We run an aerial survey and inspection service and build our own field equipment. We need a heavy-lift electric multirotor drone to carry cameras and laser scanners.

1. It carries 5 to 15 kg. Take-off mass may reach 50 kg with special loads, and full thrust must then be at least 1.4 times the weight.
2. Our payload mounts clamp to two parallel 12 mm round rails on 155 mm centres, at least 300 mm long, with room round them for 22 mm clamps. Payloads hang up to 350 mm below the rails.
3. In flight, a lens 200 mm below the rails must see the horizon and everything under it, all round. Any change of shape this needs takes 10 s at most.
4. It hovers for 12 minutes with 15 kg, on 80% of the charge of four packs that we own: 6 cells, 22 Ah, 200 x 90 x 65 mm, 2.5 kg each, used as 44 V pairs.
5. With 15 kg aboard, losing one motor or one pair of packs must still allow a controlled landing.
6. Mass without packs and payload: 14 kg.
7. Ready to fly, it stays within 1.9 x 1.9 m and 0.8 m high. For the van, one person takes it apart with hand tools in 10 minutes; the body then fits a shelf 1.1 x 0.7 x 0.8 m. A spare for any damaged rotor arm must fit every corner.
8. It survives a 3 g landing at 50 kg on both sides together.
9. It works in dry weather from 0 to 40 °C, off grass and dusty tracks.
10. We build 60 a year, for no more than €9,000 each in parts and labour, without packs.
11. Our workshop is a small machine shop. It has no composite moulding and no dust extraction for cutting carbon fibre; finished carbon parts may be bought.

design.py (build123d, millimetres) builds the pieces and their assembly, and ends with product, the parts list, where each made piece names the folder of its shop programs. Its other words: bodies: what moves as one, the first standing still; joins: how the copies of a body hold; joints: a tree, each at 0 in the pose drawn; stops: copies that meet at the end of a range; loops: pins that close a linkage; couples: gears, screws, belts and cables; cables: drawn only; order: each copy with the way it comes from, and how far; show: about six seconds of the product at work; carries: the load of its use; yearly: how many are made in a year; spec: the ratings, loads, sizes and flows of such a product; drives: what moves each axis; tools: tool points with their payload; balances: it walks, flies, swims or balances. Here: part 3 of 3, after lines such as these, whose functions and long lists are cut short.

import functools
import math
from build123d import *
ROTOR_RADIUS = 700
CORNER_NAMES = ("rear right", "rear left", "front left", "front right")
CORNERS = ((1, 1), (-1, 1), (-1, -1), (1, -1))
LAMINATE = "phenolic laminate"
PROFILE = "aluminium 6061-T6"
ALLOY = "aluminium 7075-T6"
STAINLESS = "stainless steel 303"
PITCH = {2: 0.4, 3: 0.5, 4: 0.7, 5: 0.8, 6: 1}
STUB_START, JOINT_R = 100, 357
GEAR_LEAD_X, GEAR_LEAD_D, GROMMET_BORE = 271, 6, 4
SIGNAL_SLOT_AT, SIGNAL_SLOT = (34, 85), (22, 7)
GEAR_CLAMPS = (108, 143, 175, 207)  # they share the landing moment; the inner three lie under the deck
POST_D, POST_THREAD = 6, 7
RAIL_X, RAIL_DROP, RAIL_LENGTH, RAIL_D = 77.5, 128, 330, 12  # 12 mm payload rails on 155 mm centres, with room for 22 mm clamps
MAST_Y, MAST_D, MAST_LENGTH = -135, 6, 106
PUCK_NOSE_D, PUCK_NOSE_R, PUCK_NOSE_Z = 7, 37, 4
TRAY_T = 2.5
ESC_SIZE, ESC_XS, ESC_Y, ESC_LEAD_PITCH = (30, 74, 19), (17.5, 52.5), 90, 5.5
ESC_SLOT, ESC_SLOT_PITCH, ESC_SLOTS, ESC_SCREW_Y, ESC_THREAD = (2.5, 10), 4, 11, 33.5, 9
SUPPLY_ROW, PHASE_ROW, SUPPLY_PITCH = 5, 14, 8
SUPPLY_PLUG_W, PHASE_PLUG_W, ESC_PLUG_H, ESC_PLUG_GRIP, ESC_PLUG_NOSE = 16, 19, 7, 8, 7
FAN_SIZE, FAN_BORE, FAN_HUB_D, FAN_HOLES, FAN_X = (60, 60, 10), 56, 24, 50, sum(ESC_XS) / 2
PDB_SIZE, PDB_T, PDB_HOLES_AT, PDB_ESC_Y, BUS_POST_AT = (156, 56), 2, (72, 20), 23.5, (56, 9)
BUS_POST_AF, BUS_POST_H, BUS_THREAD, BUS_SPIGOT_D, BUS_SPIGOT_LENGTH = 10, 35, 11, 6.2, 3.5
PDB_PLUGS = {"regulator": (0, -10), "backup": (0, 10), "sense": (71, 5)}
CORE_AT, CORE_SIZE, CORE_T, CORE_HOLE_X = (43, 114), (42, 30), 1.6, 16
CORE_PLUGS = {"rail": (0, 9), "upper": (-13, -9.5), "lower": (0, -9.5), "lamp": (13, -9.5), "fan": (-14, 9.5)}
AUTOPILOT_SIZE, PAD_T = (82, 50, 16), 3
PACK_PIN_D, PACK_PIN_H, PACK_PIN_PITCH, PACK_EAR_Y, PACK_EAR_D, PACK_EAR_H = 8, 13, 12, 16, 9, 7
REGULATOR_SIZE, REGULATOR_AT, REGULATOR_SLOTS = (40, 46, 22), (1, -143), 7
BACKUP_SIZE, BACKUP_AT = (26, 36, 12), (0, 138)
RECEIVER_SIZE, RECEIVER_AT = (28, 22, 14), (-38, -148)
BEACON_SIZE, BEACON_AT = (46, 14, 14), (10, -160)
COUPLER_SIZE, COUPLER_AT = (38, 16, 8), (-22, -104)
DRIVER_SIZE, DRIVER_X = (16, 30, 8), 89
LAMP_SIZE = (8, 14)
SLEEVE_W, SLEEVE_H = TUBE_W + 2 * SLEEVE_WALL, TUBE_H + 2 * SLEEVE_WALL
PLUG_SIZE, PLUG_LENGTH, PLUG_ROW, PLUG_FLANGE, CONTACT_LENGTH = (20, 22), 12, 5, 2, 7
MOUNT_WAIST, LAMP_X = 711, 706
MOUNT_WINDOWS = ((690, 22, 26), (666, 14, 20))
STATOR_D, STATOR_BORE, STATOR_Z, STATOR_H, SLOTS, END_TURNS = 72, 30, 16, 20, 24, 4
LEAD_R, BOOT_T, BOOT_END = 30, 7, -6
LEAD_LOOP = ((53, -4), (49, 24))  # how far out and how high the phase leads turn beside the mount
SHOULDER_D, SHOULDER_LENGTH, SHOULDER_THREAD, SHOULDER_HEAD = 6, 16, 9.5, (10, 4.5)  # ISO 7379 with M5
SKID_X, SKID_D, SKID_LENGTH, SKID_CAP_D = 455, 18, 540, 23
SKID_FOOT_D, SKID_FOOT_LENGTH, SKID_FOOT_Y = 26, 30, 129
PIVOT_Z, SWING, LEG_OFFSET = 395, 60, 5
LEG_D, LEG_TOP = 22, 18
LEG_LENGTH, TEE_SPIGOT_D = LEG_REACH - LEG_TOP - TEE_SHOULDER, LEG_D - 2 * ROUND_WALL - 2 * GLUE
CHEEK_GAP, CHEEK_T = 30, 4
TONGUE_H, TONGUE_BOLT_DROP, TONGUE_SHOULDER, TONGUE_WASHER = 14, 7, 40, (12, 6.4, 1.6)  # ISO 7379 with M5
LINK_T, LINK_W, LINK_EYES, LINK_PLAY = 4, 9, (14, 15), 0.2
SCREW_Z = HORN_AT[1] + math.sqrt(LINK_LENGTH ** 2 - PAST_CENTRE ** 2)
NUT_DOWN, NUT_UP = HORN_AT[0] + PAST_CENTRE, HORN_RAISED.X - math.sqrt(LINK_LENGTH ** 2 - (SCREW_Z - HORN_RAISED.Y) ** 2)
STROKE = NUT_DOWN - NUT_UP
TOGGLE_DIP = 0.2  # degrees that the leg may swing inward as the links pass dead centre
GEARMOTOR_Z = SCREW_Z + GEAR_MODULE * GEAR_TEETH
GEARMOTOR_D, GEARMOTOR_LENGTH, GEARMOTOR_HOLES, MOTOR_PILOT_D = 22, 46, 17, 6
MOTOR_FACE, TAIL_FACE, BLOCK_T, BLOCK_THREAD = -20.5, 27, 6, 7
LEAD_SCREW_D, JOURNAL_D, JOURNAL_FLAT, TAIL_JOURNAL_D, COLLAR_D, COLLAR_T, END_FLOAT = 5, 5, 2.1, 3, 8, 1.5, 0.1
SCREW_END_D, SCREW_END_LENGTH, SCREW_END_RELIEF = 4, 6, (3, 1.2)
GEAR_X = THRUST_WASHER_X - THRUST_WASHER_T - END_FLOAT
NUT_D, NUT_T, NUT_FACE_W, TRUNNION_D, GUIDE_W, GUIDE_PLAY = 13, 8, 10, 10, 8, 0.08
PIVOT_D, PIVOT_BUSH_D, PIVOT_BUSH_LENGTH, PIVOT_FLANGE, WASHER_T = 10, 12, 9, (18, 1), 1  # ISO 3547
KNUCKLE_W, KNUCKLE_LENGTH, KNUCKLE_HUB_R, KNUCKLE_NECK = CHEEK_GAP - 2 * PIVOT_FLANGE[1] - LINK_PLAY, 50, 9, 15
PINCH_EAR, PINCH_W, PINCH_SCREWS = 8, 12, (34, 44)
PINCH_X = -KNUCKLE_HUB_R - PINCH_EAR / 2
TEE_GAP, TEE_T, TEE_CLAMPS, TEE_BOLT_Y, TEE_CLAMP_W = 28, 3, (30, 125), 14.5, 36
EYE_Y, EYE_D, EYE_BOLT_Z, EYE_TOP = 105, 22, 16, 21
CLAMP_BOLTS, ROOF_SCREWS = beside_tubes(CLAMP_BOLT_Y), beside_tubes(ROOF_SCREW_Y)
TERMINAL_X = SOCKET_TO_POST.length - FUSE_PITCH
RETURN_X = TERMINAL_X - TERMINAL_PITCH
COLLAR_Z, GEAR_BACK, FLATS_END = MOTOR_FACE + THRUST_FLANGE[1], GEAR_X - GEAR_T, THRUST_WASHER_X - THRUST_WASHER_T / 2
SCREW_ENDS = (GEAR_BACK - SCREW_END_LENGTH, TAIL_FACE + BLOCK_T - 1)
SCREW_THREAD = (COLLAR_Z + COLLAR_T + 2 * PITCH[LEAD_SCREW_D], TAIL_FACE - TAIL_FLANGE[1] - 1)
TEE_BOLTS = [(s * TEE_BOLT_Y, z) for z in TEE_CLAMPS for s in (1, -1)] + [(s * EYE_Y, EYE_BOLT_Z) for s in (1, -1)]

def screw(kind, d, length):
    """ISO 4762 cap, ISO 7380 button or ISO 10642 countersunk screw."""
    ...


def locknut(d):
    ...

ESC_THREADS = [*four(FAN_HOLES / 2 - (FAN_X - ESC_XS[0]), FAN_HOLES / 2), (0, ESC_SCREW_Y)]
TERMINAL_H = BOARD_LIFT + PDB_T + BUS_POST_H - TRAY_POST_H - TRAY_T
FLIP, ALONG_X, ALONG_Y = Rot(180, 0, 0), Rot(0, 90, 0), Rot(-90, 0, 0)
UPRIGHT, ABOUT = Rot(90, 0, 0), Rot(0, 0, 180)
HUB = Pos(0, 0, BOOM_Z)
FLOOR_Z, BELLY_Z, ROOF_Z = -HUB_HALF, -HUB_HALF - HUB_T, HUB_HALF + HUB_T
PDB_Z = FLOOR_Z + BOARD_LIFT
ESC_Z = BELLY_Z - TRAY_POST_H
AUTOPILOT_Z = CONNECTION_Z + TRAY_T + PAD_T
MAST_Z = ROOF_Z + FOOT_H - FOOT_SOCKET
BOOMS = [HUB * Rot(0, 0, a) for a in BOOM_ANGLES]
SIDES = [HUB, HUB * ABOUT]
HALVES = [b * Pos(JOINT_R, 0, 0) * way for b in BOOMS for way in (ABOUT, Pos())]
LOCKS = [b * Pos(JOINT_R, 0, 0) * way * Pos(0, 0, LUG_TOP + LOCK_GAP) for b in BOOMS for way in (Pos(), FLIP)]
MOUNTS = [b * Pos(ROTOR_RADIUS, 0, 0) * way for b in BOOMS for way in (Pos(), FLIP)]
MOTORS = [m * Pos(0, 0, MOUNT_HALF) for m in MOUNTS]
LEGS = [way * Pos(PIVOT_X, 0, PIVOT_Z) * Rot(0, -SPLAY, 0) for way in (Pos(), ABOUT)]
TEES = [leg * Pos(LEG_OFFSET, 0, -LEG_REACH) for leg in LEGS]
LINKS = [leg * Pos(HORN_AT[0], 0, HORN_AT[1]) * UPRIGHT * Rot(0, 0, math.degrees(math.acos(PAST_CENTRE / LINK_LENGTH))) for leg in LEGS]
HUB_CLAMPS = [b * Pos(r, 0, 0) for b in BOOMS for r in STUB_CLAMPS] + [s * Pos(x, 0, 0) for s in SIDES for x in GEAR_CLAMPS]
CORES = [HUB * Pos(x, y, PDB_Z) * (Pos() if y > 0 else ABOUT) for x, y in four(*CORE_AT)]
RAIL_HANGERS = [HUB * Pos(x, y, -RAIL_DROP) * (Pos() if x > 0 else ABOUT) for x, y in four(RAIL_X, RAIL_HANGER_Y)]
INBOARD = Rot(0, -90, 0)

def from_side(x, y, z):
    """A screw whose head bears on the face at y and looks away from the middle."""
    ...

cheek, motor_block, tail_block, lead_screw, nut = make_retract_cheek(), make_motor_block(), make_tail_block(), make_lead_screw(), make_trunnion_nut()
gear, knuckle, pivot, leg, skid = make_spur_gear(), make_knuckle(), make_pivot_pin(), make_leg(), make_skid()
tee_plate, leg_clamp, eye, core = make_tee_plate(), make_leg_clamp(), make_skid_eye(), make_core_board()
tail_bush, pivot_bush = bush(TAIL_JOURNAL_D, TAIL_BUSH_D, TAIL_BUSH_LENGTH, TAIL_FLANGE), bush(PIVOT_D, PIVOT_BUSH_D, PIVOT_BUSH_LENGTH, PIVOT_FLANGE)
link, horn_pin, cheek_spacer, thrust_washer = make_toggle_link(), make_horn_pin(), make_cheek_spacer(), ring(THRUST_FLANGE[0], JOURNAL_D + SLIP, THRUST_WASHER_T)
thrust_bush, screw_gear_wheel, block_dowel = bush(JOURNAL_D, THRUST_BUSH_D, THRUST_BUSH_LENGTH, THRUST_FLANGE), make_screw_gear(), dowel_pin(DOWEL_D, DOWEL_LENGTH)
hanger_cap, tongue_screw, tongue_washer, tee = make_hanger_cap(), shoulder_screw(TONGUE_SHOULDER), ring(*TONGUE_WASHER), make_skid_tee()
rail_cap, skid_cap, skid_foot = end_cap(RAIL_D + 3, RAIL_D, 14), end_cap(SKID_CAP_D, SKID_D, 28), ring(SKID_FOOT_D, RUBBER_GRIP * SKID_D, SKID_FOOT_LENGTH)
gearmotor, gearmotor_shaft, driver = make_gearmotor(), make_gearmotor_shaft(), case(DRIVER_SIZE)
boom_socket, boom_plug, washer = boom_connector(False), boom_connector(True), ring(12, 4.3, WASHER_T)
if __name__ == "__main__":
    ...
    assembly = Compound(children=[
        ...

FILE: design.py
        *[g * Pos(MOTOR_FACE, 0, GEARMOTOR_Z) * INBOARD * gearmotor for g in LEGS],  # Gearmotor
        *[g * Pos(MOTOR_FACE, 0, GEARMOTOR_Z) * INBOARD * gearmotor_shaft for g in LEGS],  # Gearmotor shaft
        *[g * Pos(MOTOR_FACE - BLOCK_T, s * GEARMOTOR_HOLES / 2, GEARMOTOR_Z) * INBOARD * screw("countersunk", 2, 10) for g in LEGS for s in (1, -1)],  # Gearmotor screw
        *[g * Pos(GEAR_X, 0, GEARMOTOR_Z) * INBOARD * gear for g in LEGS],  # Spur gear
        *[g * Pos(GEAR_X, 0, SCREW_Z) * INBOARD * screw_gear_wheel for g in LEGS],  # Screw gear
        *[g * Pos(GEAR_BACK, 0, SCREW_Z) * INBOARD * locknut(SCREW_END_D) for g in LEGS],  # Gear nut
        *[g * Pos(0, 0, SCREW_Z) * ALONG_X * lead_screw for g in LEGS],  # Lead screw
        *[g * Pos(NUT_DOWN, 0, SCREW_Z) * ALONG_Y * nut for g in LEGS],  # Trunnion nut
        *[at * Pos(0, 0, s * (CHEEK_GAP / 2 - LINK_PLAY - LINK_T / 2)) * link for at in LINKS for s in (-1, 1)],  # Toggle link
        *[at * horn_pin for at in LINKS],  # Horn pin
        *[g * ALONG_Y * pivot for g in LEGS],  # Pivot pin
        *[g * from_side(0, s * (CHEEK_GAP / 2 + CHEEK_T), 0) * washer for g in LEGS for s in (1, -1)],  # Pivot washer
        *[g * from_side(0, s * (CHEEK_GAP / 2 + CHEEK_T + WASHER_T), 0) * screw("button", 4, 6) for g in LEGS for s in (1, -1)],  # Pivot screw
        *[g * knuckle for g in LEGS],  # Knuckle
        *[g * from_side(0, s * KNUCKLE_W / 2, 0) * pivot_bush for g in LEGS for s in (1, -1)],  # Pivot bush
        *[g * from_side(PINCH_X, PINCH_W / 2, -z) * screw("cap", 3, 12) for g in LEGS for z in PINCH_SCREWS],  # Knuckle screw
        *[g * Pos(LEG_OFFSET, 0, -LEG_TOP - LEG_LENGTH) * leg for g in LEGS],  # Leg
        *[t * Pos(0, 0, z) * way * leg_clamp for t in TEES for way in (Pos(), ABOUT) for z in TEE_CLAMPS],  # Leg clamp
        *[t * way * Plane.YZ.offset(TEE_GAP / 2).location * tee_plate for t in TEES for way in (Pos(), ABOUT)],  # Tee plate
        *[t * tee for t in TEES],  # Skid tee
        *[t * Pos(0, s * EYE_Y, 0) * eye for t in TEES for s in (1, -1)],  # Skid eye
        *[t * Pos(TEE_GAP / 2 + TEE_T, y, z) * ALONG_X * screw("cap", 3, 40) for t in TEES for y, z in TEE_BOLTS],  # Tee bolt
        *[t * Pos(-TEE_GAP / 2 - TEE_T, y, z) * INBOARD * locknut(3) for t in TEES for y, z in TEE_BOLTS],  # Tee nut
        *[t * Pos(0, -SKID_LENGTH / 2, 0) * ALONG_Y * skid for t in TEES],  # Skid
        *[t * from_side(0, s * SKID_LENGTH / 2, 0) * skid_cap for t in TEES for s in (1, -1)],  # Skid cap
        *[t * Pos(0, s * SKID_FOOT_Y - SKID_FOOT_LENGTH / 2, 0) * ALONG_Y * skid_foot for t in TEES for s in (1, -1)],  # Skid foot
    ])

# ---- Product
CARBON, BRIGHT, RED, BLACK, MATT_BLACK = "#232323 plastic", "aluminium", "#c4162c anodised", "#1b1b1d anodised", "#232323 anodised"
MADE = {
    (LAMINATE, CARBON): ("Battery deck", "Controller tray", "Connection tray", "Tee plate"),
    (PROFILE, MATT_BLACK): ("Gear tube",),
    # Cut and drilled to drawing by the carbon's supplier: plates with sealed edges and polyimide film on the inner face round the 44 V posts,
    # tubes abraded for bonding
    ("carbon fibre", CARBON): ("Bottom plate", "Top plate", "Boom stub", "Boom"),
    (ALLOY, MATT_BLACK): ("Retract cheek", "Payload rail", "Leg", "Skid"),
    (ALLOY, BRIGHT): ("Tube clamp", "Clamp saddle", "Gear hanger", "Hanger cap", "Connector half", "Tip socket", "Mast foot", "Bearing spacer"),
    (ALLOY, RED): ("Hub spacer", "Deck post", "Tray post", "Connector lock", "Motor plate", "Mount cheek"),
    (ALLOY, BLACK): ("Mast", "Rail hanger", "Motor base", "Bell", "Yoke", "Yoke cap", "Motor block", "Tail block", "Cheek spacer", "Toggle link",
                     "Knuckle", "Leg clamp", "Skid tee", "Skid eye"),
    (STAINLESS, "stainless steel"): ("Motor shaft", "Retainer", "Lead screw", "Pivot pin", "Horn pin"),
    ("phosphor bronze", "bronze"): ("Trunnion nut",),
    ("brass C360", "brass"): ("Spur gear", "Screw gear"),
    ("brass C360", "tin"): ("Bus post",),
    ("copper", "copper"): ("Return link",),
    ("FR4", "black plastic"): ("Distribution board", "Core board"),
}
# Every screw in a tapped hole is set with medium threadlocker; only the retainer screws list it as a join
FASTENERS = {
    "ISO7380 M3x8": ("Tray screw", "Mount screw", "Controller screw", "Spacer screw", "Roof screw", "Saddle screw", "Post screw", "Hanger screw"), "ISO10642 M3x8": ("Deck screw",),
    "ISO7380 M3x10": ("Cheek screw",),
    "ISO7380 M3x12": ("Foot screw",), "ISO7380 M3x14": ("Board screw",), "ISO7380 M3x20": ("Fan screw",),
    "ISO7380 M4x6": ("Pivot screw",), "ISO7380 M4x8": ("Socket screw",), "ISO7380 M4x14": ("Lock screw",),
    "ISO7380 M5x10": ("Retainer screw",), "ISO7380 M6x10": ("Terminal screw",), "ISO10642 M2x10": ("Gearmotor screw",),
    "ISO4762 M3x12": ("Knuckle screw", "Rail screw"), "ISO4762 M3x16": ("Tip screw",), "ISO4762 M3x30": ("Clamp bolt",), "ISO4762 M4x35 12.9": ("Hanger bolt",),
    "ISO4762 M3x35": ("Yoke screw",), "ISO4762 M3x40": ("Cross bolt", "Tee bolt"), "ISO4762 M4x14": ("Motor screw",), "ISO4762 M4x50": ("Nose screw",),
    "ISO2338 4x18": ("Connector pin",), "ISO2338 3x10": ("Block dowel",), "ISO7089 M6": ("Tongue washer",),
    "ISO10511 M3": ("Foot nut", "Board nut", "Cross nut", "Tee nut"), "ISO10511 M4": ("Nose nut", "Gear nut"), "ISO7040 M5": ("Blade nut", "Tongue nut"),
    "BEARING 6900": ("Bearing outer ring", "Bearing inner ring"),
}
MOTOR_KIT = "frameless outrunner motor kit 72 x 20, 24 slots, 28 poles, 120 rpm/V, 44 V, 38 A rated, 57 A peak"
GEARMOTOR = "coreless DC gear motor 22 mm, 8.4 V 14 W, 21:1, 420 rpm, 0.2 N m rated, 0.5 N m peak, 4 mm D shaft"
BLADE = "carbon-epoxy propeller blade 28 x 11 inch, {}, with bushed root, from a matched and balanced pair, 5000 rpm at most"
PACK_SOCKET = "flanged battery socket, two poles, keyed, shrouded 8 mm pins with anti-spark contact, M6 terminals, 60 V, 200 A rated, 350 A for 60 s"
UNITS = {
    "Stator": (MOTOR_KIT, "copper", "copper", 365),
    "Magnet ring": (MOTOR_KIT, "steel", "#1b1b1d paint", 170),
    "Upper blade": (BLADE.format("anticlockwise"), "carbon fibre", CARBON, 45),
    "Lower blade": (BLADE.format("clockwise"), "carbon fibre", CARBON, 45),
    "Blade bolt": ("shoulder screw ISO 7379 6 x 16, M5, 12.9", "steel", "blackened steel", 7),
    "Tongue screw": ("shoulder screw ISO 7379 6 x 40, M5, 12.9", "steel", "zinc steel", 12.5),
    "Friction washer": ("PTFE-coated shim washer 6.1 x 22 x 0.3", "stainless spring steel 301", "blackened steel", 0.8),
    "Speed controller": ("sensorless speed controller 6-12S 80 A, finned case, keyed sockets, current and temperature telemetry", "aluminium", BLACK, 106),
    "Supply plug": ("keyed lead plug, 2 x 60 A", "PA6", "black plastic", 4),
    "Phase plug": ("keyed lead plug, 3 x 60 A", "PA6", "black plastic", 5),
    "Fan": ("fan 60 x 60 x 10, 8.4 V 3 W, 9 l/s", "PBT-GF30", "black plastic", 26),
    "Autopilot": ("autopilot with gyros, accelerometers and barometer, 14 outputs, two supply inputs, 5 V 2.5 W", "ABS", "dark grey plastic", 45),
    "Damping pad": ("self-adhesive damping foam 3 mm", "foam", "black foam", 2),
    "Satellite puck": ("GNSS receiver with compass, 5 V 0.5 W", "ABS", "white plastic", 38),
    "Compass coupler": ("CAN coupler for the GNSS lead, 5 V", "ABS", "white plastic", 6),
    "Regulator": ("dual adjustable regulator, 100 V in, 5.3 V 3 A and 8.4 V 10 A out, each current-limited", "aluminium", BRIGHT, 55),
    "Backup regulator": ("regulator, 100 V in, 5.3 V 3 A out", "aluminium", BLACK, 18),
    "Receiver": ("radio receiver 2.4 GHz, 5 V 0.5 W", "ABS", "#7d8794 plastic", 12),
    "Arming switch": ("arming switch with status lamp, 5 V 0.3 W", "PC", "white plastic", 13),
    "Retract driver": ("retract driver 8.4 V 5 A, fused, with slow approach and end-of-stroke current cut-off", "ABS", "black plastic", 7),
    "Pack socket": (PACK_SOCKET, "PA6", "#8e1616 plastic", 48),
    "String fuse": ("bolt-down MIDI fuse 200 A 58 V", "copper", "black plastic", 6),
    "Boom socket": ("panel socket, 6 x 60 A and 2 x 3 A, keyed", "PA6", "black plastic", 12),
    "Boom plug": ("panel plug, 6 x 60 A and 2 x 3 A, keyed", "PA6", "black plastic", 12),
    "Lamp": ("LED navigation lamp 8.4 V 1.2 W", "aluminium", BLACK, 12),
    "Gearmotor": (GEARMOTOR, "steel", "steel", 80),
    "Gearmotor shaft": (GEARMOTOR, "steel", "steel", 1),
    "Screw bush": ("flanged sintered bronze bush 3 x 6 x 6, flange 9 x 1.5", "sintered bronze", "bronze", 1.2),
    "Thrust bush": ("flanged wrapped bronze bush, PTFE-lined, 5 x 7 x 4, flange 10 x 1", "phosphor bronze", "bronze", 1),
    "Thrust washer": ("hardened and ground shim ring 5 x 10 x 1", "steel", "steel", 0.5),
    "Pivot bush": ("flanged wrapped bronze bush 10 x 12 x 9, flange 18 x 1", "phosphor bronze", "bronze", 4),
    "Pivot washer": ("washer ISO 7093 M4", "stainless steel 304", "blackened steel", 0.8),
    "Board spacer": ("nylon spacer 3.2 x 6 x 5", "PA6", "black plastic", 0.2),
    "Grommet": ("rubber grommet 4 x 6 for panels to 1.5 mm", "rubber EPDM", "black rubber", 0.2),
    "Deck pad": ("self-adhesive anti-slip rubber strip 10 x 180 x 1", "rubber EPDM", "black rubber", 2),
    "Rail cap": ("rubber end cap for 12 mm tube", "rubber EPDM", "black rubber", 1.4),
    "Skid cap": ("rubber end cap for 18 mm tube", "rubber EPDM", "black rubber", 6),
    "Skid foot": ("rubber sleeve 26 x 30 for 18 mm tube", "rubber EPDM", "black rubber", 10),
}


def thread(male, d, start, end):
    return {"male": male, "d": d, "pitch": PITCH[d], "from": start, "to": end}

pieces = {name: {"folder": name.lower().replace(" ", "_"), "material": material, "finish": finish} for (material, finish), names in MADE.items() for name in names}
pieces |= {name: {"bought": size} for size, names in FASTENERS.items() for name in names}
pieces |= {name: dict(zip(("bought", "material", "finish", "grams"), unit)) for name, unit in UNITS.items()}
for name in ("Spacer screw", "Roof screw", "Clamp bolt", "Deck screw", "Foot screw", "Cross bolt", "Tip screw", "Cheek screw", "Yoke screw"):
    pieces[name]["finish"] = "stainless steel"
for name in ("Tee nut", "Nose nut", "Blade nut", "Tongue washer"):
    pieces[name]["finish"] = "blackened steel"
for name, length in (("Blade bolt", SHOULDER_LENGTH), ("Tongue screw", TONGUE_SHOULDER)):
    pieces[name]["threads"] = [thread(True, 5, [0, 0, -length], [0, 0, -length - SHOULDER_THREAD])]
pieces["Speed controller"]["threads"] = [thread(False, 3, [x, y, 0], [x, y, ESC_THREAD]) for x, y in ESC_THREADS]
pieces["Pack socket"]["threads"] = [*(thread(False, 6, [x, 0, TERMINAL_H], [x, 0, TERMINAL_H - BUS_THREAD]) for x in (TERMINAL_X, RETURN_X)),
                                    *(thread(False, 4, [0, s * PACK_EAR_Y, 0], [0, s * PACK_EAR_Y, PACK_EAR_H]) for s in (1, -1))]
pieces["Lamp"]["threads"] = [thread(False, 3, [0, s * SLEEVE_W / 2, 0], [0, s * (SLEEVE_W / 2 - POST_THREAD), 0]) for s in (1, -1)]
pieces["Gearmotor"]["threads"] = [thread(False, 2, [0, s * GEARMOTOR_HOLES / 2, 0], [0, s * GEARMOTOR_HOLES / 2, -5]) for s in (1, -1)]
pieces["Lead screw"]["threads"] = [thread(True, LEAD_SCREW_D, [0, 0, SCREW_THREAD[0]], [0, 0, SCREW_THREAD[1]]),
                                   thread(True, SCREW_END_D, [0, 0, SCREW_ENDS[0]], [0, 0, GEAR_BACK])]
pieces["Trunnion nut"]["threads"] = [thread(False, LEAD_SCREW_D, [-NUT_T / 2, 0, 0], [NUT_T / 2, 0, 0])]


def one(name, i=0):
    return f"{name}-{i + 1}"


def batch(name, count, i=0, first=0):
    """The i-th run of so many copies."""
    return [one(name, first + i * count + k) for k in range(count)]


def point(frame, *at):
    return [round(v, 3) for v in (frame * Pos(*at)).position]


def way(frame, *direction):
    return [round(v, 5) for v in ((frame * Pos(*direction)).position - frame.position).normalized()]


def put(copies, frame=None, direction=None, travel=40):
    step = {"put": [copies] if isinstance(copies, str) else copies}
    return step | ({"from": way(frame, *direction), "travel": travel} if frame else {})


def group(name, *steps):
    return {"group": name, "steps": list(steps)}


UP, DOWN, OUT, IN, LEFT, RIGHT = (0, 0, 1), (0, 0, -1), (1, 0, 0), (-1, 0, 0), (0, 1, 0), (0, -1, 0)
ROTOR_NAMES = [f"{corner} {level} rotor" for corner in CORNER_NAMES for level in ("upper", "lower")]
SIDE_NAMES = ("right", "left")
BONDED_CLAMP = ("clamp", "glue")  # where friction alone would not carry the shear or twist; a jig sets length and twist while the glue cures
bodies, joins, joints, stops, loops, couples, drives = {"frame": ["Bottom plate-1"]}, [], [], [], [], [], []


def blades(i):
    return batch("Lower blade" if i % 2 else "Upper blade", 2, i // 2)


# The blade bolts are fitted in yoke, root and cap. Each lock nut is drawn up until its blade folds at 1.4 N m: 1.5 kN then pass through the root
# and its two steel shims, whose faces stay shut under the 9 N m of full thrust. Here the blades turn with the yoke
for i, name in enumerate(ROTOR_NAMES):
    bodies[name] = [*(one(n, i) for n in ("Bell", "Magnet ring", "Motor shaft", "Bearing spacer", "Retainer", "Retainer screw", "Yoke", "Yoke cap")),
                    *batch("Bearing inner ring", 2, i), *blades(i), *batch("Friction washer", 4, i), *batch("Yoke screw", 4, i),
                    *(c for n in ("Blade bolt", "Blade nut") for c in batch(n, 2, i))]
    joints.append({"name": name, "type": "hinge", "on": "frame", "moves": name, "at": point(MOTORS[i], 0, 0, STATOR_Z), "axis": way(MOTORS[i], *UP)})
    drives.append({"joint": name, "by": [one("Stator", i), one("Magnet ring", i)], "rated": 3, "peak": 4.5, "speed": 25800})
    joins += [[one("Stator", i), one("Motor base", i), "glue"], [one("Magnet ring", i), one("Bell", i), "glue"],
              [one("Motor shaft", i), one("Bell", i), "press"], [one("Retainer screw", i), one("Motor shaft", i), "glue"],
              *([one(plug, i), one("Speed controller", i), "press"] for plug in ("Supply plug", "Phase plug")),
              *([c, one("Motor base", i), how] for c in batch("Bearing outer ring", 2, i) for how in ("press", "glue"))]

for k in range(4):
    for j, tube, plug in ((2 * k, "Boom stub", "Boom socket"), (2 * k + 1, "Boom", "Boom plug")):
        joins += [[one("Connector half", j), one(tube, k), "glue"], [one(plug, k), one("Connector half", j), "glue"],
                  *([c, one("Connector half", j), "press"] for c in batch("Connector pin", 2, j))]
    joins += [*([one("Tip socket", k), one("Boom", k), how] for how in BONDED_CLAMP), [one("Deck pad", k), one("Battery deck", k // 2), "glue"],
              [one("Bus post", k), "Distribution board-1", "solder"],
              *([c, one("Boom stub", k), how] for n in ("Clamp saddle", "Tube clamp") for c in batch(n, 2, k) for how in BONDED_CLAMP),
              *([one(n, k), one("Payload rail", CORNERS[k][0] < 0), how] for n, how in (("Rail hanger", "clamp"), ("Rail cap", "press")))]

for i, (side, g) in enumerate(zip(SIDE_NAMES, LEGS)):
    leg_name, link_name, nut_name, screw_name, motor_name = (f"{side} {n}" for n in ("leg", "links", "nut", "lead screw", "gearmotor"))
    screw_gear, motor_gear = one("Screw gear", i), one("Spur gear", i)
    bodies[leg_name] = [c for n, count in (("Knuckle", 1), ("Horn pin", 1), ("Pivot bush", 2), ("Knuckle screw", 2), ("Leg", 1), ("Leg clamp", 4), ("Tee plate", 2),
                                           ("Skid tee", 1), ("Skid eye", 2), ("Tee bolt", 6), ("Tee nut", 6), ("Skid", 1), ("Skid cap", 2), ("Skid foot", 2)) for c in batch(n, count, i)]
    bodies |= {link_name: batch("Toggle link", 2, i), nut_name: [one("Trunnion nut", i)], screw_name: [one("Lead screw", i), screw_gear, one("Gear nut", i)],
               motor_name: [one("Gearmotor shaft", i), motor_gear]}
    joints += [{"name": nut_name, "type": "slide", "on": "frame", "moves": nut_name, "at": point(g, NUT_DOWN, 0, SCREW_Z), "axis": way(g, *IN), "range": [0, STROKE], "lifted": True},
               {"name": leg_name, "type": "hinge", "on": "frame", "moves": leg_name, "at": point(g, 0, 0, 0), "axis": way(g, *RIGHT), "range": [-TOGGLE_DIP, SWING], "lifted": True},
               {"name": link_name, "type": "hinge", "on": leg_name, "moves": link_name, "at": point(LINKS[i], 0, 0, 0), "axis": way(g, *RIGHT)},
               {"name": screw_name, "type": "hinge", "on": "frame", "moves": screw_name, "at": point(g, 0, 0, SCREW_Z), "axis": way(g, *OUT)},
               {"name": motor_name, "type": "hinge", "on": "frame", "moves": motor_name, "at": point(g, MOTOR_FACE, 0, GEARMOTOR_Z), "axis": way(g, *OUT)}]
    stops += [{"joint": nut_name, "at": at, "between": [one("Trunnion nut", i), one("Retract cheek", 2 * i)]} for at in (0, STROKE)]
    loops.append({"between": [link_name, nut_name], "at": point(g, NUT_DOWN, 0, SCREW_Z), "axis": way(g, *RIGHT)})
    couples += [{"follows": screw_name, "drive": nut_name, "ratio": 360 / PITCH[LEAD_SCREW_D], "between": [one("Lead screw", i), one("Trunnion nut", i)]},
                {"follows": motor_name, "drive": screw_name, "ratio": -1, "between": [motor_gear, screw_gear]}]
    # With screw, slots and pins in molybdenum grease, 190 N on the nut give 2.3 N m at the leg and 470 N give 5.7; a stroke takes 5.6 s.
    # The driver slows before each stop. A full stall, 0.5 N m and 840 N at most, leaves the screw under 130 MPa and its thrust faces under 30.
    # With a drift of a quarter of the landing load the inner hanger pulls with 5.7 kN: 2.9 kN on each M4 bolt, which is tightened to 4.5 kN.
    drives.append({"joint": nut_name, "by": [one("Gearmotor", i), one("Gearmotor shaft", i)], "rated": 190, "peak": 470, "speed": 5.6})
    joins += [[screw_gear, one("Lead screw", i), "glue"], [motor_gear, one("Gearmotor shaft", i), "glue"],
              *([c, one("Motor block", i), "press"] for c in batch("Thrust bush", 2, i) + batch("Block dowel", 4, 2 * i)),
              *([c, one("Tail block", i), "press"] for c in (one("Screw bush", i), *batch("Block dowel", 4, 2 * i + 1))),
              [one("Grommet", i), one("Gear tube", i), "snap"],
              [one("Retract driver", i), "Bottom plate-1", "glue"],  # foam tape
              *([c, one("Knuckle", i), "press"] for c in (one("Horn pin", i), *batch("Pivot bush", 2, i))),
              *([c, one("Leg", i), how] for c in (one("Knuckle", i), *batch("Leg clamp", 4, i)) for how in BONDED_CLAMP),
              *([one("Skid tee", i), one(tube, i), "glue"] for tube in ("Leg", "Skid")),
              *([c, one("Skid", i), "clamp"] for c in batch("Skid eye", 2, i)),
              *([c, one("Skid", i), "press"] for c in batch("Skid cap", 2, i) + batch("Skid foot", 2, i)),
              *([c, one("Gear tube", i), how] for n in ("Clamp saddle", "Tube clamp") for c in batch(n, len(GEAR_CLAMPS), i, 8) for how in BONDED_CLAMP),
              *([c, one("Gear tube", i), "glue"] for c in batch("Hanger cap", 2, i) + batch("Gear hanger", 2, i))]

# Mast and puck are bonded; the rest sit on foam tape and peel off
joins += [[a + "-1", b + "-1", "glue"] for a, b in (("Mast", "Mast foot"), ("Satellite puck", "Mast"), ("Damping pad", "Connection tray"), ("Autopilot", "Damping pad"),
                                                    ("Regulator", "Bottom plate"), ("Backup regulator", "Bottom plate"), ("Receiver", "Bottom plate"),
                                                    ("Arming switch", "Top plate"), ("Compass coupler", "Top plate"))]


# ---- Order of assembly
def motor_steps(i):
    m = MOTORS[i]
    bearings = [[one("Bearing outer ring", 2 * i + k), one("Bearing inner ring", 2 * i + k)] for k in (0, 1)]
    return [group(f"bell {i + 1}", put(one("Bell", i)), put(one("Magnet ring", i), m, DOWN), put(one("Motor shaft", i), m, UP, 55)),
            group(f"motor {i + 1}", put(one("Motor base", i)), put(bearings[0], m, DOWN), put(one("Bearing spacer", i), m, UP),
                  put(bearings[1], m, UP), put(one("Stator", i), m, UP),
                  put(f"@bell {i + 1}", m, UP, 55), put(one("Retainer", i), m, DOWN), put(one("Retainer screw", i), m, DOWN),
                  put(one("Motor plate", i), m, DOWN), put(batch("Motor screw", 4, i), m, DOWN))]


def connector_steps(j, tube, plug):
    h = HALVES[j]
    return [put(one("Connector half", j)), put(batch("Connector pin", 2, j), h, IN), put(one(plug, j // 2), h, OUT), put(one(tube, j // 2), h, OUT),
            put(one("Cross bolt", j), h, LEFT, 45), put(one("Cross nut", j), h, RIGHT)]


def arm_steps(k):
    b, upper, lower = BOOMS[k], 2 * k, 2 * k + 1
    return [*motor_steps(upper), *motor_steps(lower),
            group(f"arm {k + 1}", *connector_steps(lower, "Boom", "Boom plug"), put(one("Tip socket", k), b, OUT, 50), put(batch("Tip screw", 2, k), b, LEFT),
                  put(one("Mount cheek", upper), b, RIGHT), put(batch("Nose screw", 2, k), b, RIGHT, 55), put(one("Mount cheek", lower), b, LEFT),
                  put(batch("Nose nut", 2, k), b, LEFT),
                  *(step for part, side, at_right, at_left in ((one("Lamp", k), OUT, (4,), (4,)), (f"@motor {upper + 1}", UP, (0, 2), (1, 3)),
                                                               (f"@motor {lower + 1}", DOWN, (1, 3), (0, 2)))
                    for step in (put(part, b, side), put([one("Mount screw", 5 * upper + n) for n in at_right], b, RIGHT),
                                 put([one("Mount screw", 5 * lower + n) for n in at_left], b, LEFT)))),
            put(f"@arm {k + 1}", b, OUT),
            *(step for j in (upper, lower) for step in (put(one("Connector lock", j), LOCKS[j], UP), put(batch("Lock screw", 2, j), LOCKS[j], UP)))]


def gear_steps(i):
    g, n = LEGS[i], SIDE_NAMES[i]
    screw_gear, motor_gear = one("Screw gear", i), one("Spur gear", i)
    motor_dowels, tail_dowels = batch("Block dowel", 4, 2 * i), batch("Block dowel", 4, 2 * i + 1)
    return [group(f"{n} skid", put(one("Skid", i)), put(one("Skid tee", i), g, LEFT, 290),
                  put(one("Skid eye", 2 * i), g, LEFT, 180), put(one("Skid eye", 2 * i + 1), g, RIGHT, 180),
                  put(one("Skid foot", 2 * i), g, LEFT, 170), put(one("Skid foot", 2 * i + 1), g, RIGHT, 170),
                  put(one("Skid cap", 2 * i), g, LEFT), put(one("Skid cap", 2 * i + 1), g, RIGHT)),
            group(f"{n} strut", put(one("Knuckle", i)), put(one("Pivot bush", 2 * i), g, LEFT), put(one("Pivot bush", 2 * i + 1), g, RIGHT),
                  put(one("Horn pin", i), g, LEFT), put(one("Leg", i), g, DOWN), put(batch("Knuckle screw", 2, i), g, LEFT), put(f"@{n} skid", g, DOWN),
                  put(batch("Leg clamp", 2, 2 * i), g, OUT), put(batch("Leg clamp", 2, 2 * i + 1), g, IN),
                  put(one("Tee plate", 2 * i), g, OUT), put(one("Tee plate", 2 * i + 1), g, IN),
                  put(batch("Tee bolt", 6, i), g, OUT, 45), put(batch("Tee nut", 6, i), g, IN)),
            group(f"{n} tail", put(one("Tail block", i)), put(one("Screw bush", i), g, IN), put(tail_dowels[::2], g, LEFT), put(tail_dowels[1::2], g, RIGHT)),
            group(f"{n} screw", put(one("Lead screw", i)), put(one("Trunnion nut", i), g, OUT)),
            group(f"{n} retract", put(one("Motor block", i)), put(one("Thrust bush", 2 * i), g, OUT), put(one("Thrust bush", 2 * i + 1), g, IN),
                  put(motor_dowels[::2], g, LEFT), put(motor_dowels[1::2], g, RIGHT),
                  put([one("Gearmotor", i), one("Gearmotor shaft", i)], g, OUT), put(batch("Gearmotor screw", 2, i), g, IN), put(f"@{n} screw", g, OUT, 70),
                  *(put(c, g, IN) for c in (one("Thrust washer", i), screw_gear, one("Gear nut", i), motor_gear)), put(f"@{n} tail", g, OUT),
                  put(one("Toggle link", 2 * i), g, LEFT), put(f"@{n} strut", g, RIGHT), put(one("Toggle link", 2 * i + 1), g, RIGHT), put(one("Pivot pin", i), g, LEFT),
                  put(one("Retract cheek", 2 * i), g, LEFT), put(batch("Cheek spacer", 2, i), g, RIGHT), put(batch("Cheek screw", 5, 2 * i), g, LEFT),
                  put(one("Retract cheek", 2 * i + 1), g, RIGHT), put(batch("Cheek screw", 5, 2 * i + 1), g, RIGHT), put(batch("Gear hanger", 2, i), HUB, UP),
                  put(batch("Tongue washer", 2, i), HUB, RIGHT), put(batch("Tongue screw", 2, i), HUB, RIGHT, 55),
                  put(batch("Tongue washer", 2, i, 4), HUB, LEFT), put(batch("Tongue nut", 2, i), HUB, LEFT),
                  *(put(one(c, 2 * i + j), g, d) for j, d in enumerate((LEFT, RIGHT)) for c in ("Pivot washer", "Pivot screw"))),
            put(f"@{n} retract", HUB, DOWN), put(batch("Hanger cap", 2, i), HUB, UP), put(batch("Hanger bolt", 4, i), HUB, UP)]


def propeller_steps(i):
    m, washers = MOTORS[i], batch("Friction washer", 4, i)
    stack = (washers[1::2], blades(i), washers[::2], one("Yoke", i), batch("Blade nut", 2, i))
    return [group(f"propeller {i + 1}", put(one("Yoke cap", i)), put(batch("Blade bolt", 2, i), m, UP), *(put(c, m, DOWN) for c in stack)),
            put(f"@propeller {i + 1}", m, UP), put(batch("Yoke screw", 4, i), m, UP)]


def from_above(*runs):
    return [put(copies, HUB, UP, 70) for copies in runs]


def from_below(*runs):
    return [put(copies, HUB, DOWN, 70) for copies in runs]


def one_by_one(parts, screws, side, other_side):
    """Each part is screwed down before the next one comes."""
    count = len(screws) // len(parts)
    return [step for k, part in enumerate(parts) for step in (*side(part), *other_side(screws[k * count:(k + 1) * count]))]


order = [
    put("Bottom plate-1"),
    *one_by_one(batch("Hub spacer", 4), batch("Spacer screw", 4), from_above, from_below),
    *one_by_one(batch("Clamp saddle", len(HUB_CLAMPS)), batch("Saddle screw", len(CLAMP_BOLTS)), from_above, from_below),
    *one_by_one(batch("Tray post", 2, first=6), batch("Post screw", 2, first=18), from_above, from_below),
    *one_by_one(batch("Tray post", 6), batch("Post screw", 6, first=12), from_below, from_above),
    *one_by_one(batch("Rail hanger", 4), batch("Hanger screw", 8), from_below, from_above),
    # the board's four posts and ten plug leads are soldered in on the bench, in a jig over a preheater
    group("distribution", put("Distribution board-1"), *from_above(batch("Bus post", 4))),
    *from_above(batch("Board spacer", 12), "@distribution", batch("Core board", 4), batch("Deck post", 4, first=12)),
    *from_below(batch("Board screw", 12)),
    group("connections", put("Connection tray-1"), *one_by_one(batch("Pack socket", 2), batch("Socket screw", 4), from_above, from_below)),
    *from_above(batch("Board nut", 8), "@connections", batch("Tray screw", 6, first=6), batch("String fuse", 2) + batch("Return link", 2), batch("Terminal screw", 8),
                "Damping pad-1", "Autopilot-1", ["Regulator-1", "Backup regulator-1", *batch("Retract driver", 2)], batch("Gear tube", 2)),
    put(batch("Grommet", 2), HUB, DOWN, 15),
    *from_below("Receiver-1"),
    *(step for k in range(4) for step in (group(f"stub {k + 1}", *connector_steps(2 * k, "Boom stub", "Boom socket")), *from_above(f"@stub {k + 1}"))),
    *from_above(batch("Tube clamp", len(HUB_CLAMPS)), batch("Clamp bolt", len(CLAMP_BOLTS))),
    group("roof", put("Top plate-1"), *from_above(batch("Deck post", 12), "Mast foot-1", batch("Foot screw", 4), "Compass coupler-1"),
          *from_below(batch("Post screw", 12), batch("Foot nut", 4), "Arming switch-1")),
    *from_above("@roof", batch("Spacer screw", 4, 1), batch("Roof screw", len(ROOF_SCREWS))),
    *from_above(batch("Battery deck", 2), batch("Deck screw", 12), batch("Deck pad", 4), "Mast-1", "Satellite puck-1"),
    group("controllers", put("Controller tray-1"), *one_by_one(batch("Speed controller", 8), batch("Controller screw", 8), from_above, from_below),
          *from_below(batch("Fan", 4), batch("Fan screw", 16))),
    *from_below("@controllers", batch("Tray screw", 6)),
    *(put(batch(plug, 4, row), HUB, side, ESC_PLUG_NOSE + 3) for plug in ("Phase plug", "Supply plug") for row, side in enumerate((RIGHT, LEFT))),
    put(batch("Payload rail", 2), HUB, RIGHT, 300), *(put(one("Rail screw", k), at, OUT, 20) for k, at in enumerate(RAIL_HANGERS)),
    *(put(one("Rail cap", k), HUB, (0, sy, 0)) for k, (_, sy) in enumerate(CORNERS)),
    *(step for i in range(2) for step in gear_steps(i)),
    *(step for k in range(4) for step in arm_steps(k)),
    *(step for i in range(8) for step in propeller_steps(i)),
]

# ---- Cables
# Supply rails:
#   44 V, 110 A in hover at 34 kg, 200 A at 50 kg and 460 A peak, shared by two strings. Two 6-cell packs (not supplied) lie on each deck and
#     are plugged in series; the string's paired lead ends in one keyed two-pole plug, which goes into the anti-spark socket on its side.
#     Plus: 200 A socket, 200 A fuse, soldered bus post, distribution board. Minus: the same socket, copper link beside the fuse, soldered bus post.
#     One string alone carries the 50 kg hover within these ratings. Pulling the plugs isolates everything.
#   44 V, 57 A peak a rotor: distribution board, 80 A fuse, 12 AWG pair, supply plug, 80 A speed controller, phase plug, three 12 AWG phases,
#     boom socket and plug, stator. A shorted controller opens its own fuse only.
#     The controllers sense back-EMF and brake electrically; there are no encoders or brakes.
#   44 V, 2.6 A: distribution board, 5 A fuse, regulator. 44 V, 0.4 A: distribution board, 2 A fuse, backup regulator.
#     Both 20 AWG pairs are soldered into the board and plug in at their regulator.
#   5.3 V, 3 A: each regulator to its own input of the autopilot, and from there to receiver, arming switch, compass coupler and satellite puck.
#   8.4 V, 10 A: regulator to the retract drivers (3.8 A each at the stop), and by the autopilot's output rail to the core boards
#     (lamp 0.15 A, fan 0.36 A). Each fan takes up to 44 W from two controllers, at about 40 K over the air.
# Signals: autopilot, core board, both speed controllers of that boom, which answer with their current and temperature; autopilot, retract driver,
#   gearmotor; the distribution board's divider reports the pack voltage, and the autopilot lands before the cells run flat.
#   The arming switch and the radio's kill command stop all eight throttle signals.
# The leads of the autopilot, regulators, receiver, fans and puck have several cores and a plug, and are drawn as one
# The phases have bullet plugs in the boom's tip, all leads are sleeved and tied where they pass a plate, and the bolted terminals
# wear rubber boots and the return links a sleeve; none of these is drawn
def cable(d, finish, *corners):
    """A lead along straight runs, bent at each corner to a little over three diameters."""
    at = [Vector(*c) for c in corners]
    runs = [(b - a).normalized() for a, b in zip(at, at[1:])]
    through = [(at[0], runs[0])]
    for corner, before, after in zip(at[1:], runs, runs[1:]):
        half, radius = math.radians(before.get_angle(after)) / 2, 3.15 * d
        tangent, sag = radius * math.tan(half), radius / math.cos(half) - radius
        middle = [(corner + (after - before).normalized() * sag, (before + after).normalized())] if half > 0.4 else []
        through += [(corner - before * tangent, before), *middle, (corner + after * tangent, after)] if half > 0.1 else [(corner, (before + after).normalized())]
    through.append((at[-1], runs[-1]))
    return {"d": d, "finish": finish, "through": [["frame", [round(v, 2) for v in p], [round(v, 4) for v in t]] for p, t in through]}


def hub(x, y, z):
    return point(HUB, x, y, z)


BLACK_WIRE, RED_WIRE = "black rubber", "red rubber"
POWER_D, THIN_D, PHASE_CLIMBS = 4, 1.5, (-5, -14)
PAIR = ((1, RED_WIRE), (-1, BLACK_WIRE))
ESC_FACE, ESC_TOP = ESC_Y - ESC_SIZE[1] / 2, ESC_Z + ESC_SIZE[2]
PLUG_BACK, SUPPLY_Z, PHASE_Z = ESC_FACE - ESC_PLUG_GRIP, ESC_Z + SUPPLY_ROW, ESC_Z + PHASE_ROW
PDB_TOP, RAIL_Z = PDB_Z + PDB_T, AUTOPILOT_Z + AUTOPILOT_SIZE[2] / 2
AUTOPILOT_END, AUTOPILOT_SIDE = AUTOPILOT_SIZE[0] / 2, AUTOPILOT_SIZE[1] / 2
REGULATOR_BACK, BACKUP_FRONT, PUCK_Z = REGULATOR_AT[1] + REGULATOR_SIZE[1] / 2, BACKUP_AT[1] - BACKUP_SIZE[1] / 2, MAST_Z + MAST_LENGTH
cables = []
for k, ((sx, sy), b) in enumerate(zip(CORNERS, BOOMS)):
    for level, (x, plug, row, climb) in enumerate(zip(ESC_XS, ("upper", "lower"), (PLUG_ROW, -PLUG_ROW), PHASE_CLIMBS)):
        m = MOUNTS[2 * k + level]
        for n in (-1, 0, 1):
            lead_x, rise_y, y = sx * (x + n * ESC_LEAD_PITCH), sy * (PLUG_BACK - 13), -sx * sy * n * ESC_LEAD_PITCH
            cables.append(cable(POWER_D, BLACK_WIRE, hub(lead_x, sy * PLUG_BACK, PHASE_Z), hub(lead_x, rise_y, PHASE_Z), hub(lead_x, rise_y, climb),
                                point(b, STUB_START - 6, y, climb), point(b, STUB_START + 20, y, climb), point(b, JOINT_R - 50, y, row),
                                point(b, JOINT_R - PLUG_LENGTH, y, row)))
            across, turn_x = n * ESC_LEAD_PITCH, MOUNT_WINDOWS[0][0] - ROTOR_RADIUS + n * ESC_LEAD_PITCH
            cables.append(cable(POWER_D, BLACK_WIRE, point(m, JOINT_R + PLUG_LENGTH - ROTOR_RADIUS, across, PLUG_ROW), point(m, turn_x, across, PLUG_ROW),
                                point(m, turn_x, -LEAD_LOOP[0][0], LEAD_LOOP[0][1]), point(m, across, -LEAD_LOOP[1][0], LEAD_LOOP[1][1]),
                                point(m, across, -LEAD_R - BOOT_T / 2, LEAD_LOOP[1][1])))
        for n, finish in PAIR:
            lead_x = sx * x - n * sy * SUPPLY_PITCH / 2
            cables.append(cable(POWER_D, finish, hub(lead_x, sy * PLUG_BACK, SUPPLY_Z), hub(lead_x, sy * PDB_ESC_Y, SUPPLY_Z), hub(lead_x, sy * PDB_ESC_Y, PDB_Z)))
        signal = (sx * (SIGNAL_SLOT_AT[0] + (7 if level else -7)), sy * SIGNAL_SLOT_AT[1])
        cables.append(cable(THIN_D, BLACK_WIRE, hub(*signal, ESC_TOP), hub(*signal, -4 - 2 * level), point(CORES[k], *CORE_PLUGS[plug], -4 - 2 * level - PDB_Z),
                            point(CORES[k], *CORE_PLUGS[plug], CORE_T)))
    for n, finish in PAIR:
        (pin_x, pin_y), y, z = CORE_PLUGS["lamp"], n * ESC_LEAD_PITCH / 2, sum(PHASE_CLIMBS) / 2 + n
        cables += [cable(THIN_D, finish, point(CORES[k], pin_x + n, pin_y, CORE_T), point(CORES[k], pin_x + n, pin_y, z - PDB_Z), hub(sx * 51, sy * 80, z),
                         hub(sx * 52, sy * 58, z), point(b, STUB_START - 4, y, z), point(b, JOINT_R - 50, y, 0), point(b, JOINT_R - PLUG_LENGTH, y, 0)),
                   cable(THIN_D, finish, point(b, JOINT_R + PLUG_LENGTH, y, 0), point(b, LAMP_X - LAMP_SIZE[0] / 2, y, 0))]
    fan_lead = (sx * FAN_X, sy * SIGNAL_SLOT_AT[1])
    cables += [cable(3, BLACK_WIRE, hub(sx * 9, sy * AUTOPILOT_SIDE, RAIL_Z + 5), hub(sx * 9, sy * 88, RAIL_Z + 5),
                     point(CORES[k], *CORE_PLUGS["rail"], RAIL_Z + 5 - PDB_Z), point(CORES[k], *CORE_PLUGS["rail"], CORE_T)),
               cable(2, BLACK_WIRE, hub(*fan_lead, ESC_Z - TRAY_T), hub(*fan_lead, 0), point(CORES[k], *CORE_PLUGS["fan"], -PDB_Z), point(CORES[k], *CORE_PLUGS["fan"], CORE_T))]
for s, side, g in zip((1, -1), SIDES, LEGS):
    driver_top, motor_top = FLOOR_Z + DRIVER_SIZE[2], GEARMOTOR_Z + GEARMOTOR_D / 2
    cables.append(cable(2, BLACK_WIRE, point(side, AUTOPILOT_END, 0, RAIL_Z - 2), point(side, 72, 0, RAIL_Z - 2), point(side, DRIVER_X, 9, RAIL_Z - 2),
                        point(side, DRIVER_X, 9, driver_top)))
    for n, finish in PAIR:
        z = FLOOR_Z + 2.5 + n
        cables += [cable(THIN_D, finish, hub(s * 16, REGULATOR_BACK, z), hub(s * 16, -76, z), hub(s * 58, -62, z), hub(s * DRIVER_X, -32, z), hub(s * DRIVER_X, -DRIVER_SIZE[1] / 2, z)),
                   cable(THIN_D, finish, point(side, DRIVER_X, n, driver_top), point(side, DRIVER_X, n, -10), point(side, GEAR_LEAD_X, n, -10),
                         point(side, GEAR_LEAD_X, n, -34), point(g, 6, n, motor_top + 24), point(g, 6, n, motor_top))]
COUPLER_Z, AUTOPILOT_TOP = ROOF_Z + COUPLER_SIZE[2] / 2, AUTOPILOT_Z + AUTOPILOT_SIZE[2]
# The receiver sits outside the carbon plates, which would screen it; its lead runs round their front edge
RECEIVER_FRONT, RECEIVER_Z = RECEIVER_AT[1] - RECEIVER_SIZE[1] / 2, BELLY_Z - RECEIVER_SIZE[2] / 2
cables += [
    cable(3, RED_WIRE, hub(*PDB_PLUGS["regulator"], PDB_TOP), hub(*PDB_PLUGS["regulator"], -3), hub(0, -80, -3), hub(-4, REGULATOR_BACK + 20, -12), hub(-4, REGULATOR_BACK, -12)),
    cable(3, RED_WIRE, hub(*PDB_PLUGS["backup"], PDB_TOP), hub(*PDB_PLUGS["backup"], -3), hub(0, 80, -3), hub(-4, BACKUP_FRONT - 14, -21), hub(-4, BACKUP_FRONT, -21)),
    cable(3, BLACK_WIRE, hub(6, BACKUP_FRONT, -21), hub(6, BACKUP_FRONT - 12, -21), hub(6, 88, RAIL_Z), hub(6, AUTOPILOT_SIDE, RAIL_Z)),
    cable(2, RED_WIRE, hub(REGULATOR_AT[0] + REGULATOR_SIZE[0] / 2, BEACON_AT[1], -14), hub(30, BEACON_AT[1], -14), hub(30, BEACON_AT[1], -2), hub(42, BEACON_AT[1], 8),
          hub(42, BEACON_AT[1], 20), hub(BEACON_AT[0] + BEACON_SIZE[0] / 2, BEACON_AT[1], 20)),
    cable(3, BLACK_WIRE, hub(10, REGULATOR_BACK, -12), hub(10, REGULATOR_BACK + 12, -12), hub(10, -88, RAIL_Z), hub(10, -AUTOPILOT_SIDE, RAIL_Z)),
    cable(THIN_D, BLACK_WIRE, hub(*PDB_PLUGS["sense"], PDB_TOP), hub(*PDB_PLUGS["sense"], -6), hub(84, 0, -6), hub(84, 0, RAIL_Z - 5), hub(AUTOPILOT_END, 0, RAIL_Z - 5)),
    cable(2, BLACK_WIRE, hub(RECEIVER_AT[0], RECEIVER_FRONT, RECEIVER_Z), hub(RECEIVER_AT[0], RECEIVER_FRONT - 16, RECEIVER_Z),
          hub(RECEIVER_AT[0], RECEIVER_FRONT - 16, RAIL_Z), hub(*RECEIVER_AT, RAIL_Z), hub(-10, -90, RAIL_Z), hub(-10, -AUTOPILOT_SIDE, RAIL_Z)),
    cable(2, BLACK_WIRE, hub(0, BEACON_AT[1] + BEACON_SIZE[1] / 2, RAIL_Z + 4), hub(0, -AUTOPILOT_SIDE, RAIL_Z + 4)),
    cable(2.5, BLACK_WIRE, hub(0, MAST_Y - PUCK_NOSE_R, PUCK_Z + PUCK_NOSE_Z), hub(0, MAST_Y - PUCK_NOSE_R - 9, PUCK_Z + PUCK_NOSE_Z), hub(0, MAST_Y - PUCK_NOSE_R - 9, PUCK_Z - 12),
          hub(-6, MAST_Y, PUCK_Z - 30), hub(-6, MAST_Y + 4, ROOF_Z + 46), hub(COUPLER_AT[0] + 10, COUPLER_AT[1], ROOF_Z + 20),
          hub(COUPLER_AT[0] + 10, COUPLER_AT[1], ROOF_Z + COUPLER_SIZE[2])),
    cable(2.5, BLACK_WIRE, hub(COUPLER_AT[0] - 8, COUPLER_AT[1] + COUPLER_SIZE[1] / 2, COUPLER_Z), hub(COUPLER_AT[0] - 8, -70, COUPLER_Z), hub(-36, -30, COUPLER_Z),
          hub(-26, 0, COUPLER_Z + 3), hub(0, 0, COUPLER_Z + 3), hub(0, 0, AUTOPILOT_TOP)),
]

product = {
    "name": "Heavy-lift X8 carbon multirotor",
    "yearly": 60,
    "pieces": pieces,
    "bodies": bodies,
    "joins": joins,
    "joints": joints,
    "stops": stops,
    "loops": loops,
    "couples": couples,
    "drives": drives,
    "tools": [{"on": "Payload rail-1", "at": point(HUB, 0, 0, -RAIL_DROP), "payload_kg": 15}],
    "balances": True,
    "carries": [{"on": batch("Payload rail", 2), "newtons": 255}, {"on": batch("Battery deck", 2), "newtons": 100}],  # the take-off limit of 50 kg
    "cables": cables,
    "order": order,
    "show": [{"move": {name: 360 for name in ROTOR_NAMES}, "seconds": 1.5},
             {"move": {name: 1440 for name in ROTOR_NAMES} | {f"{side} nut": STROKE for side in SIDE_NAMES}, "seconds": 2.5, "steady": True},
             {"move": {name: 2520 for name in ROTOR_NAMES} | {f"{side} nut": 0 for side in SIDE_NAMES}, "seconds": 2.5, "steady": True}],
    "spec": {"grams": 14000, "volts": 44,
             "loads": [{"joint": "right leg", "newton_metres": 113},  # a 3 g landing at 50 kg on slippery ground
                       {"on": "Skid-1", "newtons": 736, "way": [0, 0, 1]},  # the same landing, on one of the two skids
                       {"on": "Motor plate-1", "newtons": 200, "way": [0, 0, 1]}]},  # one boom at full thrust
}
